**Kick-off: four-axis SCARA robot with a two-part adhesive dispenser**

Small assembly shops and college laboratories still glue housings by hand, and their beads are uneven. We want a complete robot that they can order from our catalogue and install with their own fitter. Plan for 200 a year.

**Work.** The nozzle must reach 650 mm from the main axis, at bead heights of 1,100 to 1,300 mm above the floor, and repeat within 0.1 mm. Customers will also fit their own tools, so the wrist must carry 20 kg on an ISO 9409-1-50-4-M6 flange. With the arm bare, the lift must reach 700 mm/s, shoulder and elbow 300°/s and the wrist 480°/s. Declare any lower speed under load.

**Adhesive.** Resin and hardener are mixed 1:1 by volume at 40 bar. The mix sets within minutes, so it must be flushed out at each pause. The shop supplies air at 6 bar.

**Site.** The robot runs two shifts indoors, among dust and resin drips. Routine greasing must need no dismantling. The robot's own foot on the floor, without the operator's panel, must fit in 650 x 400 mm. The whole delivery, without the cabinet, may weigh 240 kg. Our existing control cabinet stands apart and supplies 200 V three-phase for motors, and 24 V and 5 V for controls.

**Safety.** If power fails, the loaded arm may sink no more than 10 mm from rest. The operator needs a panel with twelve standard 30 mm lamps and switches, including an emergency stop, that bears a 200 N push.

**Cost.** The aim is a works cost of €16,000 without the cabinet. We are a machine builder with a modest machining and fabrication shop. No tool for a single piece may cost more than €10,000.

## Design

**What 20 kg at the end of the arm asks for**

I choose links of 410 and 330 mm, which reach 740 mm. There the payload tips the column with 20 x 9.81 x 0.74 = 145 N m. With the elbow bent square it twists the upper arm with 20 x 9.81 x 0.33 = 65 N m, before forearm and dispenser are added. Repeatability is the stricter demand: 0.1 mm at 650 mm is half an arcminute.

**Lift the whole arm, not the tool**

A quill at the wrist would move less mass vertically. But with its motor and guide it would weigh about 8 kg, and at 650 mm that adds 3.4 kg m² to the payload's 8.5. It would also put the adhesive hoses on a stroking spindle. So the column lifts everything through 300 mm.

The column is a steel tube, 180 mm across with a 6 mm wall, which telescopes over a fixed cast-iron frame. Between the carriage's upper rib and the column's top, 469 mm higher, the payload bends it by ML/EI = 145,000 x 469 / (210,000 x 12.4 million) = 0.026 mrad, or 0.02 mm at the tool. An aluminium tube of that size would bend three times as far. Two size 25 rails carry four blocks, 130 mm apart in height. The payload's moment puts 145 / 0.13 / 2 = 560 N on each.

The frame starts 90 mm below the base's seat, in a sump that hangs inside the 400 mm riser. Standing on the seat, it would raise the lowest nozzle height from 1,034 to 1,124 mm, above the lowest bead. The lift motor stands behind the column inside the base, so the riser's foot measures only 560 x 356 mm.

**The lift screw and its brake**

I estimate the moving mass at 90 kg, still to be weighed. A 20 mm lead needs 2,100 rpm for 700 mm/s; a 10 mm lead would need 4,200, and the motor's limit is 3,000. The load puts 90 x 9.81 x 0.02 / 2π = 2.8 N m on the screw. The motor gives 4.3 N m, or about 1,200 N of lift at 90% efficiency.

This lead runs backwards under load, so the motor has an 8 N m spring-applied brake. If it takes 25 ms to close, the arm falls by at most 3.1 mm, and stopping adds less than 2 mm. The brake acts through a toothed belt, so a steel cap is screwed to each pulley and to its shaft's end. Neither pulley nor belt can drop off.

**Gears without backlash, cables through the middle**

A good planetary gear has about 3 arcminutes of play, which is 0.57 mm at 650 mm. Shoulder and elbow therefore get strain-wave gears.

- **Shoulder:** a 1 kW motor is built into the column's top around a hollow shaft. At 80:1 it runs at 4,000 rpm for 300°/s and gives 140 N m after losses, 380 N m at peak. The payload's inertia at full reach is 20 x 0.74² = 11 kg m². An 80 x 120 mm crossed-roller bearing takes the tipping moment.
- **Elbow:** the gear and its pulley already fill 80 of the arm's 96 mm depth, so a 62 mm motor can't stand on top. It lies 200 mm back and drives by a 1:1 belt. At 100:1 it runs at 5,000 rpm, within its limit of 6,500, and gives 47 N m.
- **Wrist:** a flat motor, a 50:1 reducer and two 1:1 belts lie in the forearm and give 11 N m. The nozzle's tip lies within 2 mm of the wrist's axis, so play in the last belt hardly moves the bead.

With the elbow bent square and the shoulder at 300°/s, the payload pulls on the elbow with 20 x 5.24² x 0.41 x 0.33 = 74 N m. That is more than its 47. At 190°/s it is 30 N m, which leaves 17 for forearm and dispenser, about what I estimate they need. I declare 190°/s as the loaded shoulder speed.

**Where to mix the adhesive**

A dispenser on the wrist would use 9 kg of the 20. Mixing on the floor would leave 3 m of hose, 38 cm³ at a 4 mm bore, to flush at each pause. So pump, valve and mixer sit on the forearm, and a short hose runs to the nozzle. About 8 cm³ of mix remains to be flushed, an estimate to be tested.

The pump's 36 mm air pistons push 12 mm rods: 6 x (36/12)² = 54 bar. On the return stroke the rod takes up piston area, which leaves 6 x (36² - 12²) / 12² = 48 bar; 32 mm pistons would give only 37. Both rods hang on one yoke, and each displaces 113 mm² x 40 mm = 4.5 cm³ a stroke, which fixes the ratio at 1:1.

**Castings that 200 a year can pay for**

Milled from solid, the upper arm would start as a 522 x 116 x 90 mm block of 15 kg, most of it chips. That doesn't fit the cost aim, and the tool limit rules out die casting. Neck, arms and pedestal are sand-cast in A356; base, lift frame and carriage are sand-cast in iron, where mass does less harm. Patterns ask for 1° of draft or more on most walls and 3 mm of stock on most milled seats.

A screwed lid closes the upper arm's section against twist. Sheet covers, riser and stand are laser-cut and folded where needed; only the stand's post is sawn from square tube. Housings and hubs are turned. Motors, gears, bearings, screw, rails, pump and valves are bought.

**Wires and hoses that follow four axes**

Six cables run in two energy chains from the deck to the carriage. Two end at the shoulder motor. The other four pass its 18 mm tube, where they fill a 17 mm circle. Their 18 mm plugs can't follow, so they are put on at the motors. Air, adhesive and valve wiring run in two conduits from a duct on the column to the forearm, with 1.3 m of slack in each loop.

**Assembly and service**

The lift is built on the bench, set into the base and belted from below. Covers follow, then the shoulder drive as one unit from above, neck, upper arm, forearm, tool and dispenser. Five rubber caps in the column cover the grease nipples; at the top of the stroke all stand above the pedestal. The lift belt is changed through the riser's doors, with the arm propped up, since the brake acts through that belt.

**Check against the brief**

- Reach 650 mm: met, 740.
- Bead heights 1,100 to 1,300 mm: met, 1,034 to 1,334.
- Repeatability 0.1 mm: to be tested.
- Payload 20 kg: not shown. At the declared speed the elbow's rated torque just suffices by estimate, with no margin; to be tested. Forearm and dispenser must be weighed first, and the speed lowered if they need more than 17 N m. The ISO flange is met: screws and pilot fit, and it is 63 mm across. The 7 mm gauge hole beside it lies 37 mm from the wrist's axis, since at 35 mm its pin would touch the flange.
- Bare speeds: the motors' rated or top speeds allow all four; to be tested.
- Mix 1:1: met by the yoked rods. 40 bar: not proved; 54 on one stroke and 48 on the return leave 8 for friction and the air line's losses. These must be measured at the mixer, and wider pistons fitted if they take more. Against 32 mm pistons those of 36 add about 0.1 kg. At the declared shoulder speed that takes 0.1 x 3.3² x 0.41 x 0.29 = 0.13 N m of the elbow's 17, so it hardly changes the declared speed.
- Flushing: to be tested; it needs solvent at 40 bar. An air-driven 8:1 solvent pump with tank must join the delivery and stand on the floor, but is still to be drawn; 6 x 8 = 48 bar leaves room for its losses, and the flush valve bears 50.
- Dust and drips: a wiper and lip seals are fitted; to be tested over two shifts.
- Greasing without dismantling: met for the lift's guides and screw nut. The gears and bearings have no nipples, so the life of their grease is to be tested. Their own life at two shifts has yet to be worked out.
- Floor space: met, 560 x 356 mm.
- Own fitter: the robot has four eye bolts and four anchor holes; lifting and setting up are to be tried.
- Mass 240 kg: 221 kg by estimate, 209 for robot, riser, stand and dispenser and 12 for the solvent pump with its empty tank. That is too close to call until all are weighed. The second brake must fit the 19 that remain.
- Supply: met; the motors are for 200 V, brake, valves and panel for 24 V, and the encoders for 5 V.
- Sinking 10 mm: under 5 by calculation; to be tested.
- Panel: seven lamps and five switches, met. A 200 N push bends its post by about 0.4 mm; box and faceplate are to be tested.
- Works cost and the tool limit: not costed; prices for bought parts, castings and patterns must be asked for before release.

These weak spots remain. A broken lift belt takes the brake with it, and the arm then runs down onto its buffer. A second 8 N m spring-applied brake must sit on the screw itself, with a speed sensor there to close it when the belt breaks; how far the arm drops until then has to be worked out. A full-speed run into a buffer may reach 11 kN, an estimate to be tested. The four M6 screws that hold each end of the lift screw must be worked out for it. The dispenser limits the elbow to -138° and 145°, and its bracket limits the wrist to 260°. The arm and its dispenser sweep 740 + 170 = 910 mm round the main axis, so the panel's stand is bolted down 1,400 mm from it, behind a fence. The fence's two-channel gate switch must come with the robot, but isn't in the model yet; wired in series with the emergency stop, it is to stop the arm.

**A falling arm and a fence to buy**

The second brake isn't in the model that follows, so holding the arm when the belt breaks is a need that I miss. The brake's seat on the screw, its sensor and the arm's drop must be settled before release. The fence can't fit the remaining 19 kg: a square of 2.5 m takes 10 m of it, which at about 8 kg a metre weigh 80 kg, so the customer must buy it locally. The brief wants a complete robot from the catalogue, so this must be put to the client, whose answer isn't in.

design.py (build123d, millimetres) builds the pieces and their assembly, and ends with product, the parts list, where each made piece names the folder of its shop programs. Its other words: bodies: what moves as one, the first standing still; joins: how the copies of a body hold; joints: a tree, each at 0 in the pose drawn; stops: copies that meet at the end of a range; couples: gears, screws, belts and cables; cables: drawn only; order: each copy with the way it comes from, and how far; show: about six seconds of the product at work; stands: false if it is held, hung or bolted down; mounted: what a wall, door or bench holds; yearly: how many are made in a year; spec: the ratings, loads, sizes and flows of such a product; drives: what moves each axis; tools: tool points with their payload. Part 1 of 6:

FILE: design.py
"""Four-axis SCARA robot on its riser, with a meter-mix dispenser and a button stand."""
import functools
import math

from build123d import *


# ---------------------------------------------------------------- axes
UPPER_L, FORE_L = 410, 330
SHOULDER_POSE, ELBOW_POSE = -141, -5
LIFT_STROKE, SWITCH_TRIP, OVERRUN = 300, 2, 12  # beyond each end of the stroke a switch opens first, and then the nut meets a buffer
LIFT_RANGE = (-OVERRUN, LIFT_STROKE + OVERRUN)
SHOULDER_SWING, SHOULDER_MIDDLE = 150, -180
ELBOW_RANGE = (-138, 145)  # the dispenser's cradle and the slanting bracket leave so much of the bare robot's 300 degrees
WRIST_RANGE = (-45, 215)  # the bracket passes the forearm so far; unbolted, it leaves the flange 540 degrees

# ---------------------------------------------------------------- shop sizes
PITCH = {3: 0.5, 4: 0.7, 5: 0.8, 6: 1, 8: 1.25, 10: 1.5, 12: 1.75, 14: 1.5, 16: 2, 18: 1.5}  # M14 and M18 are fine threads
CLEAR = {3: 3.4, 4: 4.5, 5: 5.5, 6: 6.6, 8: 9, 10: 11, 12: 13.5, 16: 17.5}
HEAD = {3: 5.5, 4: 7, 5: 8.5, 6: 10, 8: 13, 10: 16, 12: 18, 16: 24}
KEY_SIZE = {3: 2.5, 4: 3, 5: 4, 6: 5, 8: 6, 10: 8, 12: 10, 16: 14}
PORT, BANJO_STUD = 14, 7.5
DRAFT, STOCK = 1, 3
LEAD, EDGE_BREAK = 0.5, 0.3  # lead-in chamfer; off the cut edges of a plate
SLIP, SNUG, SHRINK = 0.04, 0.02, 0.08  # off a pilot; off a gear's spigot, or onto a roller bearing's seat; onto a stator in a heated housing
JOURNAL = 0.01  # onto the journal of a thin ball bearing, k5; its outer ring slides in an H7 seat
NIP, INNER_NIP = 0.15, 0.3  # left under a flange, so that its screws clamp a bearing's outer ring; its inner ring
EASY = 0.15  # off a milled pilot
BOND = 0.1  # play for retaining compound
SHEET_T, PLATE_T, DECK_T, STAY_T = 2, 3, 4, 4
GAUGE_D = 7  # one pin goes through the reamed holes of two neighbouring links, to master their axis
STOP_BUSH, STOP_SCREW = (40, 19), 16
HATCH_D, ENCODER_COVER = 62, (50, 14)  # a flat motor's encoder cover reaches into a plugged hole
MOTOR_SOCKET, MOTOR_PLUG = (12, 12), (18, 45)  # M12 x 1 round connectors, IEC 61076-2: across, and how far they stand out
FLAT_SOCKETS, TERMINAL_BOX = [(-12, -18), (12, -18)], 5  # a flat motor's, for power and encoder
CLIP_W, CLIP_T = 10, 1  # the band of a P-clip

# ---------------------------------------------------------------- riser
RISER_H = 400
RISER_BACK, RISER_FRONT, RISER_W = -245, 205, 340
RISER_TOP_T, RISER_FOOT_T, RISER_WALL_T, RISER_INSET = 16, 12, 4, 4
RISER_MID, RISER_L = (RISER_BACK + RISER_FRONT) / 2, RISER_FRONT - RISER_BACK
RISER_WALL_H = RISER_H - RISER_TOP_T - RISER_FOOT_T
DOORWAY, DOOR_W, DOOR_H = 152, 186, 356
DOOR_SCREWS = [(y, z) for y in (-85, 85) for z in (-165, 165)]
ANCHORS = [(x, y) for x in (-255, 255) for y in (-150, 150)]

# ---------------------------------------------------------------- base; z from its seat
BASE_H, BASE_BACK, BASE_SIDE, FOOT_H, FOOT_STOCK = 127, -238, 157, 19, 2
FLANGE_Z = (3, 11)
NOSE_Y, STEP_BACK, STEP_FRONT, PROW = 123, -141, 91, (186, 42)
BASE_BOLTS = [(x, y) for x in (-190, 110) for y in (-140, 140)]  # four M16 on 300 x 280
EYES = [(x, y) for x in (-163, 138) for y in (-154, 154)]
FOOT_SCREWS = [(-222, -152), (-222, 152)]
FEET_X = ((-236, -120), (72, 154))
PLATE_POST_X, PLATE_POST_Y = -222, (34, 67)  # two posts stand behind the seams of the connector plates
EARTH = (-95, -124)  # behind the near side cover
SUMP_FLOOR, SUMP_BOTTOM, SUMP_R, SUMP_TAIL, SUMP_WALL = -100, -111, 103, 210, 10
DRAINS = [(x, s * y) for x, y in ((-185, 88), (-20, 86)) for s in (-1, 1)]
SIDE_SCREWS = [(x, z) for x in (-128, 79) for z in (22, 118)]
DECK_SCREWS = [(x, y) for x in (-128, 79) for y in (-124, 124)]
PLUG_Y, PLUG_PLATE_W, BLANK_W = 87, 74, 98
PLATE_Z = (6, BASE_H)
PLUG_PLATE_SCREWS = [(y, z) for y in (-29, 29) for z in (18, 112)]
BLANK_SCREWS = [(y, z) for y in (-43, 43) for z in (18, 103)]
SOCKETS = {"large": (32, 29.4, 38), "small": (25, 24.6, 32)}  # MIL-C-5015 shells 20 and 16: barrel, screw square, flange
NEAR_SOCKETS = {"Arm power": ("large", 99), "Lift power": ("large", 60), "Supply": ("small", 24)}
FAR_SOCKETS, SPARE_WAY_Z = {"Arm signal": ("large", 99), "Lift signal": ("small", 61)}, 27
BOARD_SIZE, BOARD_Z, BOARD_GAP, BOARD_T = (60, 70), 62, 6, 1.6
BOARD_PLUGS = {"supply": -14, "brake": -2.5, "lower switch": 6.5, "upper switch": 15.5}  # along its top edge
BOARD_SCREWS = [(y, z) for y in (-25, 25) for z in (-30, 30)]

# ---------------------------------------------------------------- pedestal; z from the deck
PEDESTAL_H, PEDESTAL_KNEE, PEDESTAL_WALL, PEDESTAL_RIM = 172, 83, 5, 14
PEDESTAL_PLAN = [(-241, 56), (-142, 159), (78, 159), PROW]
PEDESTAL_LEAN = {"back": DRAFT, "back corner": 22.5, "side": 19, "front corner": 24, "front": 29}
WIPER_D, WIPER_H, PEDESTAL_HOLE = 206, 8, 190
STAY_W, STAY_FOOT, STAY_RISE, STAY_LOW, STAY_HIGH = 30, 34, 82, 46, (11, 70)
LUG_H, LUG_SCREW, LUG_PLACE = 32, 22, 0.55
STAY_SCREWS = [(-8, -24), (8, -24)]
SEAM_W, SEAM_TOP = 1.5, STAY_LOW - 6

# ---------------------------------------------------------------- lift; z from the base's seat
FRAME_FOOT, FRAME_TOP, FRAME_R, FRAME_Y, CHANNEL_Y, CHANNEL_X, PAD_X = -90, 512, 80, 71, 29.5, 65, 62
FRAME_DRAFT, SWITCH_CABLE, FRAME_CLIPS = 1.5, 4, [(23, -45 + 175 * k) for k in range(4)]  # clips on the flank keep the upper switch's cable off the moving tube
FRAME_BOLTS = [(x, s * y) for x, y in ((15, 55), (47, 46)) for s in (-1, 1)]
FRAME_DOWELS, FRAME_PIN = [(30, -60), (30, 60)], (8, 24)  # a round dowel places the frame, and a diamond pin clocks it
DIAMOND_HEAD, DIAMOND_LAND, DIAMOND_WAIST = 7.98, 1.6, 5  # its head is 8 f7 across two lands, and relieved toward the dowel
DIAMOND_SHANK = 10  # wider than the base's hole, so that the pin can't drop out
RAIL_Y, RAIL_W, RAIL_H, RAIL_Z, RAIL_L, RAIL_PITCH = 44, 23, 18, -68, 580, 60  # size 25 low-profile guide
RAIL_STEP = 2.5
RAIL_HOLES = [RAIL_Z + 20 + k * RAIL_PITCH for k in range(RAIL_L // RAIL_PITCH + 1)]
BLOCK_H, BLOCK_W, BLOCK_L, BLOCK_SQUARE = 33, 48, 83, 35
BLOCKS = [(y, z) for y in (-RAIL_Y, RAIL_Y) for z in (10, 140)]
SCREW_X, SCREW_D, SCREW_LEAD = 30, 25, 20
NUT_D, NUT_FLANGE, NUT_CIRCLE, NUT_L, NUT_FLANGE_T = 40, 62, 51, 50, 10
BRACKET_Z, BRACKET_W = (55, 95), 54
BRACKET_SCREWS = [(y, z) for y in (-16, 16) for z in (BRACKET_Z[0] + 8, BRACKET_Z[1] - 8)]
NIPPLE_STUD, NIPPLE_X, NIPPLE_RISE, NUT_GREASE, GREASE_PIPE = (6, 5), 6 - BLOCK_H, 11, (12, sum(BRACKET_Z) / 2), 40
GREASE_HOLE, GREASE_SINK = 12.5, 2
BUFFER, BUFFER_SINK = (27, 38, 23), 3  # it gives 10 at full speed, and all else stays clear so far
CAP_TOP = BRACKET_Z[0] - NUT_FLANGE_T + LIFT_RANGE[0] - BUFFER[2] + BUFFER_SINK
STEADY_FOOT = BRACKET_Z[0] + NUT_L + LIFT_RANGE[1] + BUFFER[2] - BUFFER_SINK
SUPPORT_Z, STEADY_Z, SUPPORT_W, SUPPORT_FACE = (-88, -46), (STEADY_FOOT, STEADY_FOOT + 30), 56, 2
THRUST_BEARING, STEADY_BEARING, STEADY_SEAT = (20, 42, 12), (15, 32, 9), STEADY_FOOT + 11  # 7004, 6002
THRUST_Z = SUPPORT_Z[1] - 2 * THRUST_BEARING[2]
SUPPORT_SCREWS, STEADY_SCREWS = ([(y, foot + z) for y in (-13, 13) for z in (7, 22)] for foot in (SUPPORT_Z[0], STEADY_FOOT))
SCREW_WAY, CAP_RELIEF = 28, (34, 2)  # the screw's hole behind each buffer; the cap's recess over the bearing's inner ring and cage
CAP_SCREWS, CAP_SINK = [(x, y) for x in (-19.5, 19.5) for y in (-19.5, 19.5)], 34
SWITCH_REACH, SWITCH_SCREW_Y, SWITCH_NOSE_X = 49, 12, -16  # a nose senses iron within 3; the nut's flange passes it at 11, the carriage at 13
SWITCH_GAP = SWITCH_TRIP + 1  # from a nose to the bracket at each end of the stroke; it senses the rim of the bracket's hole from 1 away
SWITCH_Z = (BRACKET_Z[0] - SWITCH_GAP - SWITCH_REACH, BRACKET_Z[1] + LIFT_STROKE + SWITCH_GAP + SWITCH_REACH)
CARRIAGE_FOOT, CARRIAGE_T, CARRIAGE_Y, RIB_T, RIB_Z = -20, 13, 70, 20, (10, 241)
RIB_ANGLES, RIB_WAYS, RIB_WAY_D, CABLE_CIRCLE = (128, 180, 232), [(-63.5, -27), (-63.5, 27)], 20, 10
CHAIN_SIZE, CHAIN_R, CHAIN_TURN, CHAIN_END_H, CHAIN_SCREWS = (15, 27), 48, 145, 16, [(0, -20), (0, 20)]
CHAIN_SEAT, CHAIN_BEND_Z = RIB_Z[0] - RIB_T / 2 + 1, -27  # the bend rises half as far as the column
LIFT_MOTOR_X, LIFT_MOTOR_SEAT, LIFT_PLATE_T, LIFT_MOTOR_CIRCLE, LIFT_PLATE = -150, -113, 8, 115, (112, 150)
LIFT_PLATE_SCREWS = [(LIFT_MOTOR_X + x, y) for x in (-35, 35) for y in (-66, 66)]
LIFT_SHAFT, LIFT_PULLEY_Z, KEY_W, KEY_L, KEY_SEAT = 19, -150, 6, 18, 6  # the belt runs under the sump, and is changed through the riser's doors
LIFT_SOCKET_Y, LIFT_SOCKET_Z = 10, 216

# ---------------------------------------------------------------- column and shoulder; z from the column's top
COLUMN_D, COLUMN_WALL, COLUMN_TOP, COLUMN_L, RING_H = 180, 6, 710, 742, 24
FLANGE_D, FLANGE_T, FLANGE_CIRCLE = 186, 12, 164
GEAR_D, GEAR_CIRCLE, GEAR_END = 146, 133, -81
SHOULDER_RACE, SHOULDER_RACE_Z, SHOULDER_SEAL = (80, 120, 16), -20, (100, 114, 8)
SHOULDER_GEAR = dict(ring=110, ring_t=20, ring_circle=100, cup=82, cup_l=44, boss=55, boss_t=6, boss_circle=40, bore=26, wave=34, wave_t=16, screw=5, boss_screw=8, boss_holes=8)  # size 32
SHOULDER_DISC_D, SHOULDER_DISC_T, SHOULDER_DISC_CIRCLE, SPLINE_HOLES, HOUSING_SCREWS = 91, 8, 70, 12, 12
DIAPHRAGM_GAP = 2  # behind a flexspline, outside its boss
SHOULDER_CUP_Z = SHOULDER_RACE_Z - SHOULDER_DISC_T - DIAPHRAGM_GAP
SHOULDER_RING_Z = SHOULDER_CUP_Z - SHOULDER_GEAR["cup_l"]
SHOULDER_KEY = (12, SHOULDER_GEAR["wave"] / 2 - 2.5, SHOULDER_RING_Z + 10, 6)  # length, seat's radius, height, width
STATOR, STATOR_Z, ROTOR, ROTOR_Z = (70, 110, 44), -140, (38, 68.6, 30), -133
STATOR_SCREW, STATOR_GROOVE = [(0, STATOR_Z + STATOR[2] / 2)], 1.5
MOTOR_END, MOTOR_CAP_T, ROTOR_BEARING, ROTOR_BEARING_Z = -143, 10, (35, 47, 7), (-150, -93)  # 6807
ROTOR_WASHER, ROTOR_SEAL, ROTOR_SEAL_Z = (41.5, 46.5, 0.8), (35, 47, 7), -82
TUBE_SEAL, ROTOR_BORE, ROTOR_TOP = (22, 28, 4), 24, -50
RETAINER_D, RETAINER_T, RETAINER_CIRCLE, ROTOR_NUT, MOTOR_CAP_PILOT = 66, 6, 56, (35, 44, 5), 2
ENCODER_DISC, ENCODER_SHOULDER = (30, 47, 8), ROTOR_BEARING_Z[0] - ROTOR_NUT[2] - LEAD
ENCODER, ENCODER_CIRCLE, SHOULDER_TUBE, SHOULDER_TUBE_END = (48, 70, 12), 60, (18, 22), -170
SOCKET_R, SOCKET_HEXAGON, ENCODER_SOCKET_ANGLE = 46, 5, 140  # under the motor cap
HANGER_ANGLE, HANGER_X, HANGER_W, HANGER_H, HANGER_SCREWS = 220, (48, 70), 24, 107, [(63, -6), (63, 6)]  # under the motor cap
BUNDLE_CLIP, BUNDLE_CLIP_AT = 19, [(6, 7 - HANGER_H)]  # so wide that the cables twist in it
NECK_Z, NECK_H, NECK_D, NECK_TOP_D, NECK_TOP_H = 14, 112, 100, 110, 26
NECK_BORE, NECK_PILOT, NECK_SPIGOT, NECK_CIRCLE, PILOT_H = 50, 56, 63, 78, 4
BUMPER_X, BUMPER_Y, BUMPER_Z, DISC_T = 46, 32, 86, 8
NECK_DOWEL = [(-44, 0)]
ANCHOR_D, ANCHOR_STUD, ANCHOR_H = 25, 14, 27  # the cable gland in the neck
BUNDLE_R, BUNDLE = 5.5, {-45: 6, 45: 6, 135: 5, -135: 5}  # the arm's cables round the shoulder's axis, angle and diameter
STOP_R, STOP_LUG, STOP_LUG_X, STOP_LUG_Z, STOP_LUG_DRAFT = 74, (28, 36), (40, 86), 2, 2  # the neck's lug meets the flange's bush at 153.4 degrees each way

# ---------------------------------------------------------------- upper arm and elbow; z from the arm's underside
ARM_W, ARM_H, ARM_TAIL, ARM_CORNER, ARM_WALL, LID_T, EDGE_R = 116, 96, 54, 12, 7, 6, 5
ARM_RIM, ARM_SEAT = ARM_H - LID_T, 10
LID_SCREW, LID_SCREWS = 6, [(x, y) for x in (-42, 110, 345) for y in (-46, 46)]  # the lid closes the arm's section against twist
ELBOW_PLATE_D, ELBOW_PLATE_T, ELBOW_PLATE_CIRCLE = 112, 8, 98
ELBOW_RACE, ELBOW_SEAL, ELBOW_NUT_T = (50, 80, 13), (60, 72, 6), 6
ELBOW_GEAR = dict(ring=85, ring_t=10, ring_circle=75, cup=63, cup_l=17, boss=42.5, boss_t=2.5, boss_circle=32, bore=20, wave=24, wave_t=7, screw=4, boss_screw=5, boss_holes=9)  # size 25, short cup
ELBOW_NUT_Z = ELBOW_PLATE_T + ELBOW_RACE[2]
ELBOW_CUP_Z = ELBOW_NUT_Z + ELBOW_NUT_T + DIAPHRAGM_GAP / 2
ELBOW_RING_Z = ELBOW_CUP_Z + ELBOW_GEAR["cup_l"]
ELBOW_KEY = (6, ELBOW_GEAR["wave"] / 2 - 1.8, ELBOW_RING_Z - 4.5, 3)
ELBOW_CAP_Z, ELBOW_CAP_D, ELBOW_CAP_CIRCLE = (43, 54), 102, 94
INPUT_BEARING, INPUT_BEARING_Z, ELBOW_TUBE, ELBOW_TUBE_TOP = (25, 37, 7), (46, 56.5), (14, 16), 81  # 6805
ELBOW_HUB_CIRCLE, ELBOW_PILOT, ELBOW_GAP = 38, 24, 2
ELBOW_PAD_D, ELBOW_PAD_H, FOREARM_BOLT_SINK = 66, 1, 2  # the forearm's faced seat
ELBOW_FACE = ELBOW_PAD_H - ELBOW_GAP
ELBOW_MOTOR_X, ELBOW_MOTOR_SEAT, BRIDGE_T, ELBOW_PULLEY_Z = 210, 63, 4, 67
ELBOW_MOTOR_SIZE = dict(side=80, length=62, pilot=70, circle=90, m=5, shaft=11)
BRIDGE_SCREWS = [(ELBOW_MOTOR_X + x, y) for x in (-54, 54) for y in (-42, 42)]
GUARD_X, GUARD_W, GUARD_Z, GUARD_T, GUARD_POST_CIRCLE, SADDLE_AT = (156, 450), 74, 84, 1.5, 80, (165, 16)
ELBOW_STOP, ELBOW_GAUGE = (124, 183.5), (-49, 42)  # the forearm's flank meets the bush at 148 and -141 degrees
CLAMP_X, CLAMP_SIZE, CLAMP_SCREWS, CLAMP_SINK, CLAMP_PLAY = 0, (20, 106, 29), [(0, -46), (0, 46)], 9, 3
CONDUIT_D, CONDUIT_Y, CONDUIT_Z = 30, 22, 19

# ---------------------------------------------------------------- forearm and wrist; z from the forearm's underside
FORE_W, FORE_H, FORE_TAIL, FORE_ROOF, FORE_PARTING, FORE_ROOM = 104, 77, 58, 68, 21, 38
COVER_X, COVER_T, COVER_TOP, COVER_R, COVER_SCREW = (-34, 282), 1.5, 72, 6.5, (-23, 38)
COVER_RECESS = (COVER_X[0] - 0.5, COVER_X[1] + 0.5)
DRIVE_PLATE_T, WRIST_MOTOR_X, REDUCER_X, REDUCER_H, REDUCER_CIRCLE, OUTPUT_CIRCLE = 4, 101, 186, 24, 54, 26
WRIST_MOTOR_SIZE = dict(side=60, length=56, pilot=50, circle=70, m=4, shaft=8)
DRIVE_PLATE_SCREWS = [(x, y) for x in (52, 148, 238) for y in (-43, 43)]
COVER_POSTS, DRIVE_PLATE_TRAVEL = [(262, -24), (262, 24)], 4
FIRST_PULLEY_Z, WRIST_PULLEY_Z = 2.5, 44
WRIST_BEARING, WRIST_BEARING_Z, WRIST_SEAL = (30, 47, 9), (8, 32), (40, 52, 6)  # 6906
WRIST_HOUSING_D, WRIST_HOUSING_T, WRIST_CIRCLE, WRIST_ANGLES = 94, 8, 84, (-90, -45, 0, 45, 90)
WRIST_BORE, WRIST_NUT_Z, WRIST_NUT_T = 20, 61, 6
TOOL_FACE, TOOL_FLANGE_D, TOOL_CIRCLE, TOOL_PILOT = -9, 63, 50, 31.5  # ISO 9409-1-50-4-M6
WRIST_KEY = (14, WRIST_BEARING[0] / 2 - 2.5, WRIST_PULLEY_Z + 8, KEY_W)
WRIST_CAP_D, WRIST_CAP_H, WRIST_CAP_THREAD, WRIST_CAP_FLATS = 24, 10, 18, 22
WRIST_GAUGE = [(-37, 0)]  # its pin passes beside the tool flange
NOSE_PLUG, NOSE_PLUG_D, NOSE_HOLES = (-33, 46), 12.5, [(-33, 33), (-7, 33)]  # degrees round the nose, height

# ---------------------------------------------------------------- pulleys, HTD: pitch, teeth, toothed width, belt width
LIFT_DRIVE, ELBOW_DRIVE, FIRST_DRIVE, WRIST_DRIVE = (8, 20, 22, 20), (5, 30, 11, 9), (5, 20, 10, 9), (8, 24, 16, 15)
HTD = {5: (1.14, 1.7), 8: (1.37, 2.2)}  # under the pitch circle, belt's back
HTD_GROOVE = {5: (2.1, 1.6, 0.5), 8: (3.4, 2.65, 0.8)}  # depth, and the radii of root and tip, which run into each other
PULLEY_RIM, LIFT_KEYWAY, WRIST_KEYWAY = 2, 2.8, 1.7
CAP_BOSS, LIFT_CAP_T, SMALL_CAP_T, LIFT_CAP_CIRCLE, BELT_FLANGE_T = 2, 3, 1.5, 32, 1
LIFT_END, ELBOW_END, INPUT_END, CAPPED_SHAFT_L = (6, 16), (4, 10), (3, 9), 15  # tapped centre holes, DIN 332 D: thread and depth
LIFT_BELT_Z, LIFT_PULLEY_TOP = LIFT_PULLEY_Z + LIFT_DRIVE[2] / 2, LIFT_PULLEY_Z + LIFT_DRIVE[2] + PULLEY_RIM
LIFT_SHAFT_END, LIFT_KEY_Z = LIFT_PULLEY_Z + CAP_BOSS, LIFT_BELT_Z + CAP_BOSS

# ---------------------------------------------------------------- tool; z from the tool flange
TOOL_SIZE, TOOL_T, SLANT = 88, 16, 50
HOLDER_W, HOLDER_Y, HOLDER_DROP, HOLDER_KNEE = 24, (-53, 6), 52, 5
HOLDER_SCREWS, HOLDER_SIDE_SCREW = [(-6, -22), (6, -22)], [(-16, -28)]
MOUNT_SIZE, GUN_SIZE, GUN_START, GUN_SCREWS, GUN_INLET = (22, 62, 9), (18, 56, 18), 18, (34, 50), 24
ROD_D, ROD_BORE, ROD_L, ROD_SEAT = 10, 4, 63, 11
ROD_PITCH, ROD_THREAD_L, ROD_NOSE, ROD_SEAL, ROD_FLATS = 1, 13, (8.5, 2), (5.2, 8.9, 1), (9, 8)  # M10 x 1 on a ring DIN 7603 A 5 x 9
ROD_FLOOR = ROD_SEAT + ROD_SEAL[2]
ROD_TAP, ROD_PASSAGE = ROD_FLOOR - 1.5 * ROD_PITCH, (3.5, 18)
HEAD_X, HEAD_LOBES, HEAD_LOBE = (-5, 19), [(14, 17), (38.5, 17.5)], (18, 8, 2)
SLANT_AT, SLANT_R, SLANT_T, SLANT_L, SLANT_FOOT = (-98, -6), 7, 14, 94, 30
SLANT_SCREWS = [(0, -1), (12, -1)]

# ---------------------------------------------------------------- dispenser; x along its tilted bed, z square to it
KIT_AT, KIT_TILT, KIT_W, BED_L, BED_FRONT, BED_T, CRADLE_T = (340, 117), 25, 92, 135, -12, 18, 4
CRADLE_X, CRADLE_SCREWS = (212, 285), [(x, y) for x in (224, 272) for y in (-24, 24)]
BED_SCREWS = [(-118, -10), (-36, -10)]
MAST_T, MAST_DECK, MAST_X, MAST_TOP, GLANDS, GLAND_D = 5, 28, -320, 200, [(22, 176), (-22, 62)], 32
GLAND_L, GLAND_STUD = 35, 15
MAST_SCREWS = [(-30, -9), (0, -9), (30, -9)]
MANIFOLD_X, MANIFOLD_Y, MANIFOLD_H = (-45, 5), (-16, 46), 92
MANIFOLD_SCREWS, SENSOR_AT, FEED_PORT, PLUG_PORT, AIR_PORT = [(-28, -4), (-28, 34)], (-14, 70), (-33, 28), (28, 52), (-33, 32)
MANIFOLD_HOLE = (-5, 11)
SENSOR_POCKET, SENSOR_TAPS = 22, [(SENSOR_AT[0], 3), (SENSOR_AT[0], 27)]
POST_Y, POST_T, POST_Z, POST_SCREWS, VALVE_SCREWS = (-14, 14), 10, (16, 200), [(0, 26), (0, 46)], [(0, 150), (0, 190)]
VALVE_X, VALVE_Y, VALVE_Z, MIXER_AT, MIXER_L = (15, 62), (-12, 24), (140, 204), (46, 8), 96
VALVE_PORTS, VALVE_INLETS = [(MIXER_AT[0], z) for z in (175, 155)], [(MIXER_AT[0], z) for z in (163, 187)]
CARTRIDGE, ACTUATOR_BACK, MIXER_SEAL = (12, 47), -30, (15, 2)
MIXER_HEXAGON, BLEED_PORT = (24, 16), (MIXER_AT[1], VALVE_PORTS[0][1])
MIXER_ROOF, MIXER_BORE, MIXER_BLADES = -4, 4, 21  # each blade is as long as the bore is wide
PUMP_X, BARREL_Y, PUMP_H, PUMP_OUTLET_Z, PUMP_GAUGE_Z = -95, (-22, 22), 182, 168, 150
PUMP_BORE, PUMP_ROD, PUMP_STROKE, PUMP_AIR, PUMP_SWITCH = 36, 12, 40, (-26, 46, 56), (-4, -43, 50)  # 9:1, on the return stroke 8:1, and 4.5 cm3 from each barrel
PUMP_SCREWS = [(x, y) for x in (-13, 13) for y in (-30, 30)]
INLET_X, INLET_Y, INLET_H = (-280, -170), (-30, 34), 52
INLET_SCREWS, GALLERY, SOLENOIDS = [(-267, 2), (-183, 2)], (13, MAST_DECK + 24), (-262, -226, -190)
INLET_PORTS = list(zip(SOLENOIDS, (GALLERY[0], -16, GALLERY[0])))

# ---------------------------------------------------------------- duct on the column; z from the column's top
DUCT_X, DUCT_SIZE, DUCT_Z, DUCT_WALL, SADDLE_T = 135, (45, 110), (-355, -55), 4, 20
DUCT_WAYS, DUCT_WAY_D, DUCT_ELBOW_Z, DUCT_OUTLETS, SADDLE_SCREW_Y, SADDLE_SINK = (-28, 28), 25, -313, (-105, -240), 7, 14
SUPPLY_WAYS = [((-5, -4.5), 7), ((-5, 4.5), 6), ((5, -4.5), 8), ((5, 4.5), 8)]  # wiring, solvent, resin and hardener in the duct's foot

# ---------------------------------------------------------------- button stand
# The arm and its dispenser sweep 910 round the main axis; the stand is outside the customer's fence, which is 1250 from it.
STAND_TURN, STAND_AT, STAND_POST, STAND_WALL, STAND_H, STAND_FOOT_T = 0, (0, -1400), 80, 3, 1021, 10
BOX_SIZE, BOX_LEAN, BOX_T, HEAD_T = (264, 190, 78), 30, SHEET_T, 5
BOX_SCREWS = [(x, y) for x in (-121, 121) for y in (-84, 84)]
HEAD_HOLES = [(x, y) for x in (-134.5, 134.5) for y in (-87, 87)]
BUTTON_PITCH, BUTTON_HOLE, DEVICE_L, LEGEND = 50, 30.5, 52, (44, 48, 1)
STRIP_Y, GROMMET_HOLE, STAND_OUTLET, STAND_CABLE = 78, 20, (0, 60), 10
STRIP_SCREWS = [(-97, STRIP_Y), (97, STRIP_Y)]
BUTTONS = [((k % 4 - 1.5) * BUTTON_PITCH, (1 - k // 4) * BUTTON_PITCH) for k in range(12)]

# ---------------------------------------------------------------- frames
FLOOR = Location()
BASE = Pos(0, 0, RISER_H)
DECK = BASE * Pos(0, 0, BASE_H + DECK_T)
SCREW = BASE * Pos(SCREW_X, 0, 0)
LIFT_MOTOR = BASE * Pos(LIFT_MOTOR_X, 0, LIFT_MOTOR_SEAT)
SHOULDER = BASE * Pos(0, 0, COLUMN_TOP)
HUB = SHOULDER * Rot(0, 0, SHOULDER_POSE)
NECK = HUB * Pos(0, 0, NECK_Z)
ARM = NECK * Pos(0, 0, NECK_H)
ELBOW = ARM * Pos(UPPER_L, 0, 0)
ELBOW_HUB = ELBOW * Rot(0, 0, ELBOW_POSE)
FORE = ELBOW_HUB * Pos(0, 0, -ELBOW_GAP - FORE_H)
WRIST = FORE * Pos(FORE_L, 0, 0)
TOOL = WRIST * Pos(0, 0, TOOL_FACE)
GUN = TOOL * Pos(0, HOLDER_Y[0], -TOOL_T - HOLDER_KNEE) * Rot(-SLANT, 0, 0)
SLANTED = TOOL * Pos(0, *SLANT_AT)
KIT = FORE * Pos(KIT_AT[0], 0, KIT_AT[1]) * Rot(0, KIT_TILT, 0)
STAND = Rot(0, 0, STAND_TURN) * Pos(*STAND_AT, 0)
STAND_HEAD = STAND * Pos(0, 0, STAND_H) * Rot(90 - BOX_LEAN, 0, 0)
BOX = STAND_HEAD * Pos(0, 0, HEAD_T)
PANEL = BOX * Pos(0, 0, BOX_SIZE[2] + SHEET_T)
FLIP = Rot(180, 0, 0)

# ---------------------------------------------------------------- drawing aids
UP = (Align.CENTER, Align.CENTER, Align.MIN)
DOWN = (Align.CENTER, Align.CENTER, Align.MAX)
WAYS = {"+X": (1, 0, 0), "-X": (-1, 0, 0), "+Y": (0, 1, 0), "-Y": (0, -1, 0), "+Z": (0, 0, 1), "-Z": (0, 0, -1)}


def polar(r, angle):
    return r * math.cos(math.radians(angle)), r * math.sin(math.radians(angle))


def circle_of(d, count, first=0, x=0):
    """Evenly spaced spots on a bolt circle about (x, 0)."""
    return [(x + u, v) for u, v in (polar(d / 2, first + 360 * k / count) for k in range(count))]


def square_of(side, u=0, v=0):
    return [(u + a * side / 2, v + b * side / 2) for a in (-1, 1) for b in (-1, 1)]


def both_sides(half):
    """An outline that is symmetric about X, from its +y half."""
    return [*half, *((x, -y, *r) for x, y, *r in reversed(half))]


def facing(way, level, spots=((0, 0),)):
    """Places on the face that looks along way; spots are the other two coordinates."""
    k = "XYZ".index(way[1])
    return [Plane((*s[:k], level, *s[k:]), (0, 1, 0) if k == 0 else (1, 0, 0), WAYS[way]).location for s in spots]


def within(frame, places):
    return [frame * at for at in places]


def outline(points, on=Plane.XY, r=0):
    """A polygon; r rounds all its corners, a third number only that one."""
    anticlockwise = sum(a[0] * b[1] - b[0] * a[1] for a, b in zip(points, [*points[1:], points[0]])) > 0
    with BuildSketch(on) as sketch:
        Polygon(*(p[:2] for p in (points if anticlockwise else points[::-1])), align=None)
        for p in points:
            if radius := (p[2] if len(p) > 2 else r):
                fillet(sketch.vertices().sort_by_distance(p[:2])[0], radius)
    return sketch.sketch


def section(*points):
    """Half the section of a round piece, from (diameter, z); a third number chamfers that corner."""
    corners, out = [Vector(p[0] / 2, p[1]) for p in points], []
    for k, (p, here) in enumerate(zip(points, corners)):
        beside = corners[k - 1], corners[(k + 1) % len(corners)]
        out += [here + (other - here).normalized() * p[2] for other in beside] if len(p) > 2 else [here]
    return outline([(v.X, v.Y) for v in out], Plane.XZ)


def folded(points, t, r, on):
    """The section of a bent sheet along its middle line, with inside radius r."""
    with BuildSketch(on) as sketch:
        with BuildLine():
            FilletPolyline(*points, radius=r + t / 2)
        trace(line_width=t)
    return sketch.sketch


def block(x, y, z, mode=Mode.ADD):
    with Locations((x[0], y[0], z[0])):
        Box(x[1] - x[0], y[1] - y[0], z[1] - z[0], align=Align.MIN, mode=mode)


def rod(places, d, length):
    with Locations(*places):
        Cylinder(d / 2, length, align=UP)


def drilled(places, d, depth):
    with Locations(*places):
        Cylinder(d / 2, depth, align=DOWN, mode=Mode.SUBTRACT)


def pointed(places, d, depth, angle):
    """A blind hole with the cone that its drill leaves."""
    drilled(places, d, depth)
    with Locations(*(at * Pos(0, 0, -depth) for at in places)):
        Cone(0, d / 2, d / 2 / math.tan(math.radians(angle / 2)), align=DOWN, mode=Mode.SUBTRACT)


def led_in(places, d):
    with Locations(*places):
        Cone(d / 2, d / 2 + LEAD, LEAD, align=DOWN, mode=Mode.SUBTRACT)


def bored(places, d, depth):
    drilled(places, d, depth)
    led_in(places, d)


def tapped(places, m, depth):
    """A blind thread, with its core hole two pitches deeper."""
    drilled(places, m, depth)
    drilled(places, round(m - PITCH[m], 1), depth + 2 * PITCH[m])


def counterbored(places, m, depth, sink):
    drilled(places, CLEAR[m], depth)
    drilled(places, math.ceil(HEAD[m] + 1), sink)


def countersunk(places, m, depth, sink=0):
    drilled(places, CLEAR[m], depth)
    with Locations(*places):
        Cone(m / 2, 1.12 * m + sink, 0.62 * m + sink, align=DOWN, mode=Mode.SUBTRACT)


def slotted(spots, m, play, z, t):
    """Slots along X that let a motor slide to tension its belt."""
    with BuildSketch(Plane.XY.offset(z)) as slots:
        with Locations(*spots):
            SlotCenterToCenter(play, CLEAR[m])
    extrude(slots.sketch, t, mode=Mode.SUBTRACT)


def key_plan(length, r, z, width):
    """A round-ended parallel key on +X, at radius r."""
    with BuildSketch(Plane.YZ.offset(r)) as shape:
        with Locations((0, z)):
            SlotOverall(length, width, rotation=90)
    return shape.sketch


def keyseat(length, r, z, width):
    extrude(key_plan(length, r, z, width), width, mode=Mode.SUBTRACT)


def hexagon(across_flats, z, height):
    with BuildSketch(Plane.XY.offset(z)) as shape:
        RegularPolygon(across_flats / 2, 6, major_radius=False)
    extrude(shape.sketch, height)


def rounded(width, height, r, z=0, x=0, y=0):
    with BuildSketch(Plane.XY.offset(z)) as shape:
        with Locations((x, y)):
            RectangleRounded(width, height, r)
    return shape.sketch


def link_plan(tail, length, width, corner, z):
    """A link seen from above: a square tail and a round nose."""
    with BuildSketch(Plane.XY.offset(z)) as plan:
        with BuildLine():
            FilletPolyline((length, width / 2), (-tail, width / 2), (-tail, -width / 2), (length, -width / 2), radius=corner)
            ThreePointArc((length, -width / 2), (length + width / 2, 0), (length, width / 2))
        make_face()
    return plan.sketch


def drafted(sketch, rise, angle=DRAFT, mode=Mode.ADD):
    """Draws a level sketch up, or down, from the parting, narrowing as it goes."""
    level = sketch.faces()[0].center().Z
    with BuildPart(mode=Mode.PRIVATE) as drawn:
        extrude(sketch, abs(rise), (0, 0, 1), taper=angle)
        if rise < 0:
            mirror(about=Plane.XY.offset(level), mode=Mode.REPLACE)
    add(drawn.part, mode=mode)

# ================================================================ riser
def make_riser_foot():
    with BuildPart() as foot:
        extrude(rounded(RISER_L + 110, RISER_W + 16, 12), RISER_FOOT_T)
        extrude(rounded(RISER_L - 70, RISER_W - 70, 30), RISER_FOOT_T, mode=Mode.SUBTRACT)
        bored(facing("+Z", RISER_FOOT_T, ANCHORS), CLEAR[16], RISER_FOOT_T)
    return foot.part


def make_riser_wall():
    x, y = RISER_L / 2 - RISER_INSET - RISER_WALL_T / 2, RISER_W / 2 - RISER_INSET - RISER_WALL_T / 2
    with BuildPart() as wall:
        extrude(folded([(-x, DOORWAY / 2), (-x, y), (x, y), (x, DOORWAY / 2)], RISER_WALL_T, 5, Plane.XY), RISER_WALL_H / 2, both=True)
        for way, side in (("-X", -1), ("+X", 1)):
            drilled(facing(way, side * (x + RISER_WALL_T / 2), [s for s in DOOR_SCREWS if s[0] > 0]), 4, RISER_WALL_T)
    return wall.part


def make_riser_top():
    with BuildPart() as top:
        extrude(rounded(RISER_L, RISER_W, 3, x=RISER_MID), -RISER_TOP_T)
        extrude(sump_plan(SUMP_WALL + 5, 0), RISER_TOP_T, (0, 0, -1), mode=Mode.SUBTRACT)  # takes the sump
        drilled(facing("+Z", 0, BASE_BOLTS), 16, RISER_TOP_T)
        drilled(facing("+Z", 0, FOOT_SCREWS), 10, RISER_TOP_T)
    return top.part


def make_riser_door():
    with BuildPart() as door:
        extrude(rounded(DOOR_W, DOOR_H, 4), SHEET_T)
        drilled(facing("+Z", SHEET_T, DOOR_SCREWS), CLEAR[4], SHEET_T)
    return door.part


# ================================================================ base and covers
def sump_plan(grow, z):
    return link_plan(SUMP_TAIL + grow, 0, 2 * (SUMP_R + grow), 20 + grow, z)


@functools.cache
def base_casting():
    low, high = FLANGE_Z
    back, side, top = BASE_BACK - STOCK - 1, BASE_SIDE + STOCK + 1, BASE_H + STOCK
    inner, level, seat = NOSE_Y - 14, Plane.XY.offset(low), LIFT_MOTOR_SEAT - STOCK
    walls = [[(back, inner), (back, NOSE_Y), (STEP_BACK, NOSE_Y), (STEP_BACK, side), (-114, side), (-114, inner)],
             [*((back, y) for y in PLATE_POST_Y), *((PLATE_POST_X, y) for y in PLATE_POST_Y[::-1])]]
    prow = both_sides([PROW, (112, NOSE_Y), (STEP_FRONT, NOSE_Y), (STEP_FRONT, side), (65, side), (65, inner), (105, inner), (PROW[0] - 14, PROW[1] - 6)])
    flange = both_sides([(back, NOSE_Y), (STEP_BACK, NOSE_Y), (STEP_BACK, 135), (STEP_FRONT, 135), (STEP_FRONT, NOSE_Y), (112, NOSE_Y), PROW])
    with BuildPart() as casting:
        drafted(outline(flange, level, 4), high - low, 2)
        drafted(outline(prow, level, 4), top - low)
        for s in (1, -1):
            for wall in walls:
                drafted(outline([(x, s * y) for x, y in wall], level, 4), top - low)
            for x0, x1 in FEET_X:
                foot = outline([(x0, s * 120), (x1, s * 120), (x1, s * 168), (x0, s * 168)], level, 6)
                drafted(foot, FOOT_H + FOOT_STOCK - low, 2)
                drafted(foot, -low - STOCK, 2)
        drafted(sump_plan(SUMP_WALL + 1, low), SUMP_BOTTOM - 1 - low, 1.5)
        drafted(sump_plan(0, high), SUMP_FLOOR - high, 1.5, Mode.SUBTRACT)
        drafted(outline(both_sides([(-4, 74), (40, 74), (82, 34)]), Plane.XY.offset(SUMP_FLOOR), 6), FRAME_FOOT + STOCK - SUMP_FLOOR, 5)
        drafted(rounded(LIFT_PLATE[0] + 18, LIFT_PLATE[1] + 2, 10, SUMP_BOTTOM - 1, LIFT_MOTOR_X), seat - SUMP_BOTTOM + 1, 5)
        drafted(rounded(112, 112, 10, seat, LIFT_MOTOR_X), SUMP_FLOOR - seat, 3, Mode.SUBTRACT)  # the lift motor comes up through it
    return casting.part


def plate_screws():
    return [*((y + s * PLUG_Y, z) for y, z in PLUG_PLATE_SCREWS for s in (-1, 1)), *BLANK_SCREWS]


def frame_pad():
    return outline(both_sides([(-6, 76), (41, 76), (84, 35)]), Plane.XY.offset(FRAME_FOOT), 11)


def make_base():
    far = 400
    with BuildPart() as base:
        add(base_casting())
        block((-far, far), (-far, far), (BASE_H, far), Mode.SUBTRACT)
        block((-far, BASE_BACK), (-far, far), (-far, far), Mode.SUBTRACT)
        extrude(frame_pad(), 2 * STOCK, (0, 0, 1), mode=Mode.SUBTRACT)
        block((-far, far), (-far, far), (-far, LIFT_MOTOR_SEAT), Mode.SUBTRACT)
        for s, way in ((1, "+Y"), (-1, "-Y")):
            block((-far, far), sorted((s * 118, s * far)), (-2 * STOCK, 0), Mode.SUBTRACT)
            extrude(rounded(STEP_FRONT - STEP_BACK + 22, 60, 11, x=(STEP_FRONT + STEP_BACK) / 2, y=s * (BASE_SIDE + 30)), far, both=True, mode=Mode.SUBTRACT)
            tapped(facing(way, s * BASE_SIDE, SIDE_SCREWS), 4, 9)
        tapped(facing("-X", BASE_BACK, plate_screws()), 4, 8)
        tapped(facing("+Z", BASE_H, DECK_SCREWS), 5, 11)
        drilled(facing("+Z", FOOT_H + FOOT_STOCK, BASE_BOLTS), 26, FOOT_STOCK)
        drilled(facing("+Z", FOOT_H + FOOT_STOCK, EYES + FOOT_SCREWS), 22, FOOT_STOCK)
        drilled(facing("+Z", FLANGE_Z[1], [EARTH]), 6, FLANGE_Z[1])
        drilled(facing("+Z", SUMP_FLOOR, DRAINS), 9, SUMP_FLOOR - SUMP_BOTTOM + 1)
        drilled(facing("-Z", 0, BASE_BOLTS), CLEAR[16], FOOT_H)
        drilled(facing("-Z", 0, EYES), 10, FOOT_H)
        drilled(facing("-Z", 0, FOOT_SCREWS), CLEAR[10], FOOT_H)
        drilled(facing("-Z", LIFT_MOTOR_SEAT, LIFT_PLATE_SCREWS), 6, SUMP_FLOOR - LIFT_MOTOR_SEAT)
        counterbored(facing("-Z", SUMP_BOTTOM - 1, FRAME_BOLTS), 12, FRAME_FOOT - SUMP_BOTTOM + 1, 1)
        drilled(facing("-Z", SUMP_BOTTOM - 1, FRAME_DOWELS), FRAME_PIN[0], FRAME_FOOT - SUMP_BOTTOM + 1)
        drilled(facing("-Z", SUMP_BOTTOM - 1, [(SCREW_X, 0)]), LIFT_SHAFT + 3, FRAME_FOOT - SUMP_BOTTOM + 1)
    return base.part


def make_side_cover():
    """The slit under it vents the base, and is too low for a finger."""
    with BuildPart() as cover:
        extrude(outline([(STEP_BACK, 9), (STEP_FRONT, 9), (STEP_FRONT, BASE_H), (STEP_BACK, BASE_H)], Plane.XZ, 2), SHEET_T, (0, -1, 0))
        drilled(facing("+Y", 0, SIDE_SCREWS), CLEAR[4], SHEET_T)
    return cover.part


def rear_plate(width, screws):
    """A plate of the connector face, standing on x = 0."""
    low, high = PLATE_Z
    extrude(outline([(-width / 2, low), (width / 2, low), (width / 2, high), (-width / 2, high)], Plane.YZ, 2), PLATE_T, (-1, 0, 0))
    drilled(facing("+X", 0, screws), CLEAR[4], PLATE_T)


def plug_plate(sockets, spare=()):
    with BuildPart() as plate:
        rear_plate(PLUG_PLATE_W, PLUG_PLATE_SCREWS)
        for size, z in sockets.values():
            barrel, square, _ = SOCKETS[size]
            drilled(facing("+X", 0, [(0, z)]), barrel - 2.5, PLATE_T)
            drilled(facing("+X", 0, square_of(square, 0, z)), 3, PLATE_T)
        for z in spare:
            drilled(facing("+X", 0, [(0, z)]), PORT + 0.5, PLATE_T)
    return plate.part


def make_power_plate():
    return plug_plate(NEAR_SOCKETS)


def make_signal_plate():
    return plug_plate(FAR_SOCKETS, [SPARE_WAY_Z])


def make_board_plate():
    with BuildPart() as plate:
        rear_plate(BLANK_W, BLANK_SCREWS)
        drilled(facing("+X", 0, [(y, BOARD_Z + z) for y, z in BOARD_SCREWS]), 3, PLATE_T)
    return plate.part


def make_junction_board():
    with BuildPart() as board:
        extrude(rounded(*BOARD_SIZE, 2), BOARD_T)
        drilled(facing("+Z", BOARD_T, BOARD_SCREWS), 3.2, BOARD_T)
    return board.part


def stay_places():
    """Where stays and lugs meet the pedestal's foot line; their y looks outward."""
    (x0, y0), (x1, y1) = PEDESTAL_PLAN[:2]
    x, y, turn = x0 + LUG_PLACE * (x1 - x0), y0 + LUG_PLACE * (y1 - y0), math.degrees(math.atan2(y1 - y0, x1 - x0))
    return [Pos(0, y1), Pos(0, -y1) * Rot(0, 0, 180)], [Pos(x, y) * Rot(0, 0, turn), Pos(x, -y) * Rot(0, 0, 180 - turn)]


def wall_screws(lug=False):
    """The cover screws' seats on the pedestal's outside, seen from a stay or a lug."""
    upright = Rot(DRAFT, 0, 0)
    if lug:
        return [upright * Pos(0, 0, LUG_SCREW) * Rot(-90, 0, 0)]
    leaning = Pos(0, -PEDESTAL_KNEE * math.tan(math.radians(DRAFT)), PEDESTAL_KNEE) * Rot(PEDESTAL_LEAN["side"], 0, 0)
    return [upright * Pos(0, 0, STAY_LOW) * Rot(-90, 0, 0), *(leaning * Pos(0, 0, s) * Rot(-90, 0, 0) for s in STAY_HIGH)]


def pedestal_screws():
    stays, lugs = stay_places()
    return [*(at * s for at in stays for s in wall_screws()), *(at * s for at in lugs for s in wall_screws(True))]


def chain_legs(reach, z):
    """Places on the legs of both energy chains; their x points from the moving leg to the fixed one."""
    return [Pos(x, y, z) * Rot(0, 0, math.copysign(CHAIN_TURN, y)) * Pos(reach, 0, 0) for x, y in RIB_WAYS]


def chain_screws(ends, z):
    return [at * s for at in ends for s in facing("+Z", z, CHAIN_SCREWS)]


def make_deck():
    back, side = BASE_BACK - PLATE_T, BASE_SIDE + PLATE_T
    rim = both_sides([(back, NOSE_Y + 1), (-177, NOSE_Y + 1), (-142, side), (STEP_FRONT, side), (STEP_FRONT, 146), (PROW[0] + 1, PROW[1])])
    opening, ends = both_sides([(-102, 50), (-55, 102), (55, 102), (102, 50)]), chain_legs(2 * CHAIN_R, 0)
    with BuildPart() as deck:
        extrude(outline(rim, r=2), DECK_T, (0, 0, -1))
        extrude(outline(opening, r=14), DECK_T, (0, 0, -1), mode=Mode.SUBTRACT)
        extrude(rounded(40, 156, 14, 0, -198), -DECK_T, mode=Mode.SUBTRACT)  # the cables come up here
        for at in ends:  # the chains hang through these
            extrude(at * rounded(CHAIN_SIZE[0] + 4, CHAIN_SIZE[1] + 2, 2), -DECK_T, mode=Mode.SUBTRACT)
        drilled(chain_screws(ends, 0), 4, DECK_T)
        drilled(facing("+Z", 0, DECK_SCREWS), CLEAR[5], DECK_T)
        drilled([at * Pos(*s) for places in stay_places() for at in places for s in STAY_SCREWS], 4, DECK_T)
    return deck.part


def stay(lug):
    inset, tan = PEDESTAL_WALL + STAY_T / 2, lambda a: math.tan(math.radians(a))
    y = lambda z: -inset / math.cos(math.radians(DRAFT)) - z * tan(DRAFT)
    lean = PEDESTAL_LEAN["side"]
    knee = PEDESTAL_KNEE - inset * (tan((lean - DRAFT) / 2) + tan(DRAFT))
    run, rise = polar(STAY_RISE - 4, 90 + lean)
    upper = [(y(LUG_H), LUG_H)] if lug else [(y(knee), knee), (y(knee) + run, knee + rise)]
    with BuildPart() as part:
        extrude(folded([(-STAY_FOOT, STAY_T / 2), (y(STAY_T / 2), STAY_T / 2), *upper], STAY_T, STAY_T, Plane.YZ), STAY_W / 2, both=True)
        drilled(facing("+Z", STAY_T, STAY_SCREWS), CLEAR[4], STAY_T)
        drilled(wall_screws(lug), 4, PEDESTAL_WALL + STAY_T + 1)
    return part.part


def make_cover_stay():
    return stay(False)


def make_cover_lug():
    return stay(True)

def faceted(inset, top):
    """The pedestal's outside, or with an inset the room in it."""
    corners = both_sides(PEDESTAL_PLAN)
    leans = [PEDESTAL_LEAN[k] for k in ("back corner", "side", "front corner", "front", "front corner", "side", "back corner", "back")]
    with BuildPart() as body:
        block((-300, 300), (-200, 200), (0, top))
        for a, b, lean in zip(corners, corners[1:] + corners[:1], leans):
            out = Vector(a[1] - b[1], b[0] - a[0], 0).normalized()
            knee = Vector(*a, PEDESTAL_KNEE) - out * PEDESTAL_KNEE * math.tan(math.radians(DRAFT))
            for angle in {DRAFT, lean}:
                level, upward = polar(1, angle)
                normal = out * level + Vector(0, 0, upward)
                split(bisect_by=Plane(knee - normal * inset, z_dir=normal), keep=Keep.BOTTOM)
    return body.part


@functools.cache
def pedestal_casting():
    with BuildPart() as casting:
        add(faceted(0, PEDESTAL_H))
        add(faceted(PEDESTAL_WALL, PEDESTAL_H - PEDESTAL_WALL), mode=Mode.SUBTRACT)
        with Locations((0, 0, PEDESTAL_H - PEDESTAL_WALL)):
            Cone(WIPER_D / 2 + 4, WIPER_D / 2 + 9, PEDESTAL_RIM - PEDESTAL_WALL, align=DOWN)
        with Locations((0, 0, PEDESTAL_H)):
            Cone(PEDESTAL_HOLE / 2, PEDESTAL_HOLE / 2 + 0.5, PEDESTAL_RIM, align=DOWN, mode=Mode.SUBTRACT)
    return casting.part


def make_pedestal():
    with BuildPart() as pedestal:
        add(pedestal_casting())
        bored(facing("+Z", PEDESTAL_H), WIPER_D, WIPER_H)
        drilled(pedestal_screws(), CLEAR[4], PEDESTAL_WALL + 1)
        for at in stay_places()[0]:  # a seam runs down from each side's lowest screw
            with BuildSketch(Plane(at * Pos(0, -SEAM_W, 0) * Rot(-90, 0, 0))):
                SlotCenterToCenter(2 * SEAM_TOP, SEAM_W, rotation=90)
            extrude(amount=2 * SEAM_W, mode=Mode.SUBTRACT)
    return pedestal.part


# ================================================================ lift
@functools.cache
def lift_frame_casting():
    low, high = FRAME_FOOT - STOCK, FRAME_TOP
    face, lean = -RAIL_STEP - STOCK, math.tan(math.radians(FRAME_DRAFT))
    with BuildPart() as casting:
        with BuildSketch(Plane.XY.offset(low - 2)):
            Polygon(*both_sides([(face, FRAME_Y), (FRAME_R, FRAME_Y - (FRAME_R - face) * lean)]), align=None)
            Circle(FRAME_R, mode=Mode.INTERSECT)
            add(outline(both_sides([(face, CHANNEL_Y + (CHANNEL_X - face) * lean), (CHANNEL_X, CHANNEL_Y, 10)])), mode=Mode.SUBTRACT)
        extrude(amount=high - low + 4, dir=(0, 0, 1))
        for z0, z1 in (SUPPORT_Z, STEADY_Z):
            extrude(Plane((CHANNEL_X, 0, (z0 + z1) / 2), (0, 1, 0), (-1, 0, 0)) * rounded(40, z1 - z0 + 4, 5), CHANNEL_X - PAD_X + 2, taper=5)
        split(bisect_by=Plane((face, 0, low - 2), z_dir=(-lean, 0, 1)), keep=Keep.TOP)
        split(bisect_by=Plane((face, 0, high + 2), z_dir=(lean, 0, 1)), keep=Keep.BOTTOM)
    return casting.part


def rail_screws():
    return [(y, z) for y in (-RAIL_Y, RAIL_Y) for z in RAIL_HOLES]


def frame_clips():
    return within(Pos(-RAIL_STEP - STOCK, FRAME_Y, 0) * Rot(0, 0, -FRAME_DRAFT), facing("+Y", 0, FRAME_CLIPS))


def make_lift_frame():
    far, shoulder = 700, RAIL_Y + RAIL_W / 2
    with BuildPart() as frame:
        add(lift_frame_casting())
        block((-far, far), (-far, far), (-far, FRAME_FOOT), Mode.SUBTRACT)
        block((-far, -RAIL_STEP), (-far, far), (-far, far), Mode.SUBTRACT)
        block((-far, 0), (-shoulder, shoulder), (-far, far), Mode.SUBTRACT)  # the rails bear on these shoulders
        block((0, PAD_X), (-21, 21), (-far, far), Mode.SUBTRACT)
        tapped(facing("-X", 0, rail_screws()), 6, 14)
        counterbored(facing("+X", FRAME_R, SUPPORT_SCREWS + STEADY_SCREWS), 6, FRAME_R - PAD_X, 8)
        tapped(facing("-Z", FRAME_FOOT, FRAME_BOLTS), 12, 23)
        tapped(frame_clips(), 4, 8)
        for spot, d in zip(FRAME_DOWELS, (FRAME_PIN[0], DIAMOND_SHANK)):
            drilled(facing("-Z", FRAME_FOOT, [spot]), d, 14)
    return frame.part


def support_plan(z):
    back = PAD_X - SCREW_X
    return outline(both_sides([(SUPPORT_FACE - SCREW_X, SUPPORT_W / 2, 2), (back, SUPPORT_W / 2, 10)]), Plane.XY.offset(z))


def switch_screws(z):
    return [(-SWITCH_SCREW_Y, z), (SWITCH_SCREW_Y, z)]


def make_screw_support():
    low, high = SUPPORT_Z[0], SUPPORT_Z[1] - NIP
    with BuildPart() as support:
        extrude(support_plan(low), high - low, (0, 0, 1))
        bored(facing("+Z", high), THRUST_BEARING[1], 2 * THRUST_BEARING[2] - NIP)
        drilled(facing("+Z", high), 36, high - low)
        tapped(facing("+Z", high, CAP_SCREWS), 5, 12)
        tapped(facing("+X", PAD_X - SCREW_X, SUPPORT_SCREWS), 6, 10)
    return support.part


def make_bearing_cap():
    low = SUPPORT_Z[1]
    with BuildPart() as cap:
        extrude(support_plan(low), CAP_TOP - low, (0, 0, 1))
        bored(facing("+Z", CAP_TOP), BUFFER[1], BUFFER_SINK)
        drilled(facing("+Z", CAP_TOP), SCREW_WAY, CAP_TOP - low)
        drilled(facing("-Z", low), *CAP_RELIEF)
        counterbored(facing("+Z", CAP_TOP, CAP_SCREWS), 5, CAP_TOP - low, CAP_SINK)
        tapped(facing("-X", SUPPORT_FACE - SCREW_X, switch_screws(SWITCH_Z[0])), 3, 6)
    return cap.part


def make_screw_steady():
    low, high = STEADY_Z
    with BuildPart() as steady:
        extrude(support_plan(low), high - low, (0, 0, 1))
        bored(facing("+Z", high), STEADY_BEARING[1], high - STEADY_SEAT)  # the bearing floats in it
        bored(facing("-Z", low), BUFFER[1], BUFFER_SINK)
        drilled(facing("+Z", high), SCREW_WAY, high - low)
        tapped(facing("+X", PAD_X - SCREW_X, STEADY_SCREWS), 6, 10)
        tapped(facing("-X", SUPPORT_FACE - SCREW_X, switch_screws(SWITCH_Z[1])), 3, 6)
    return steady.part
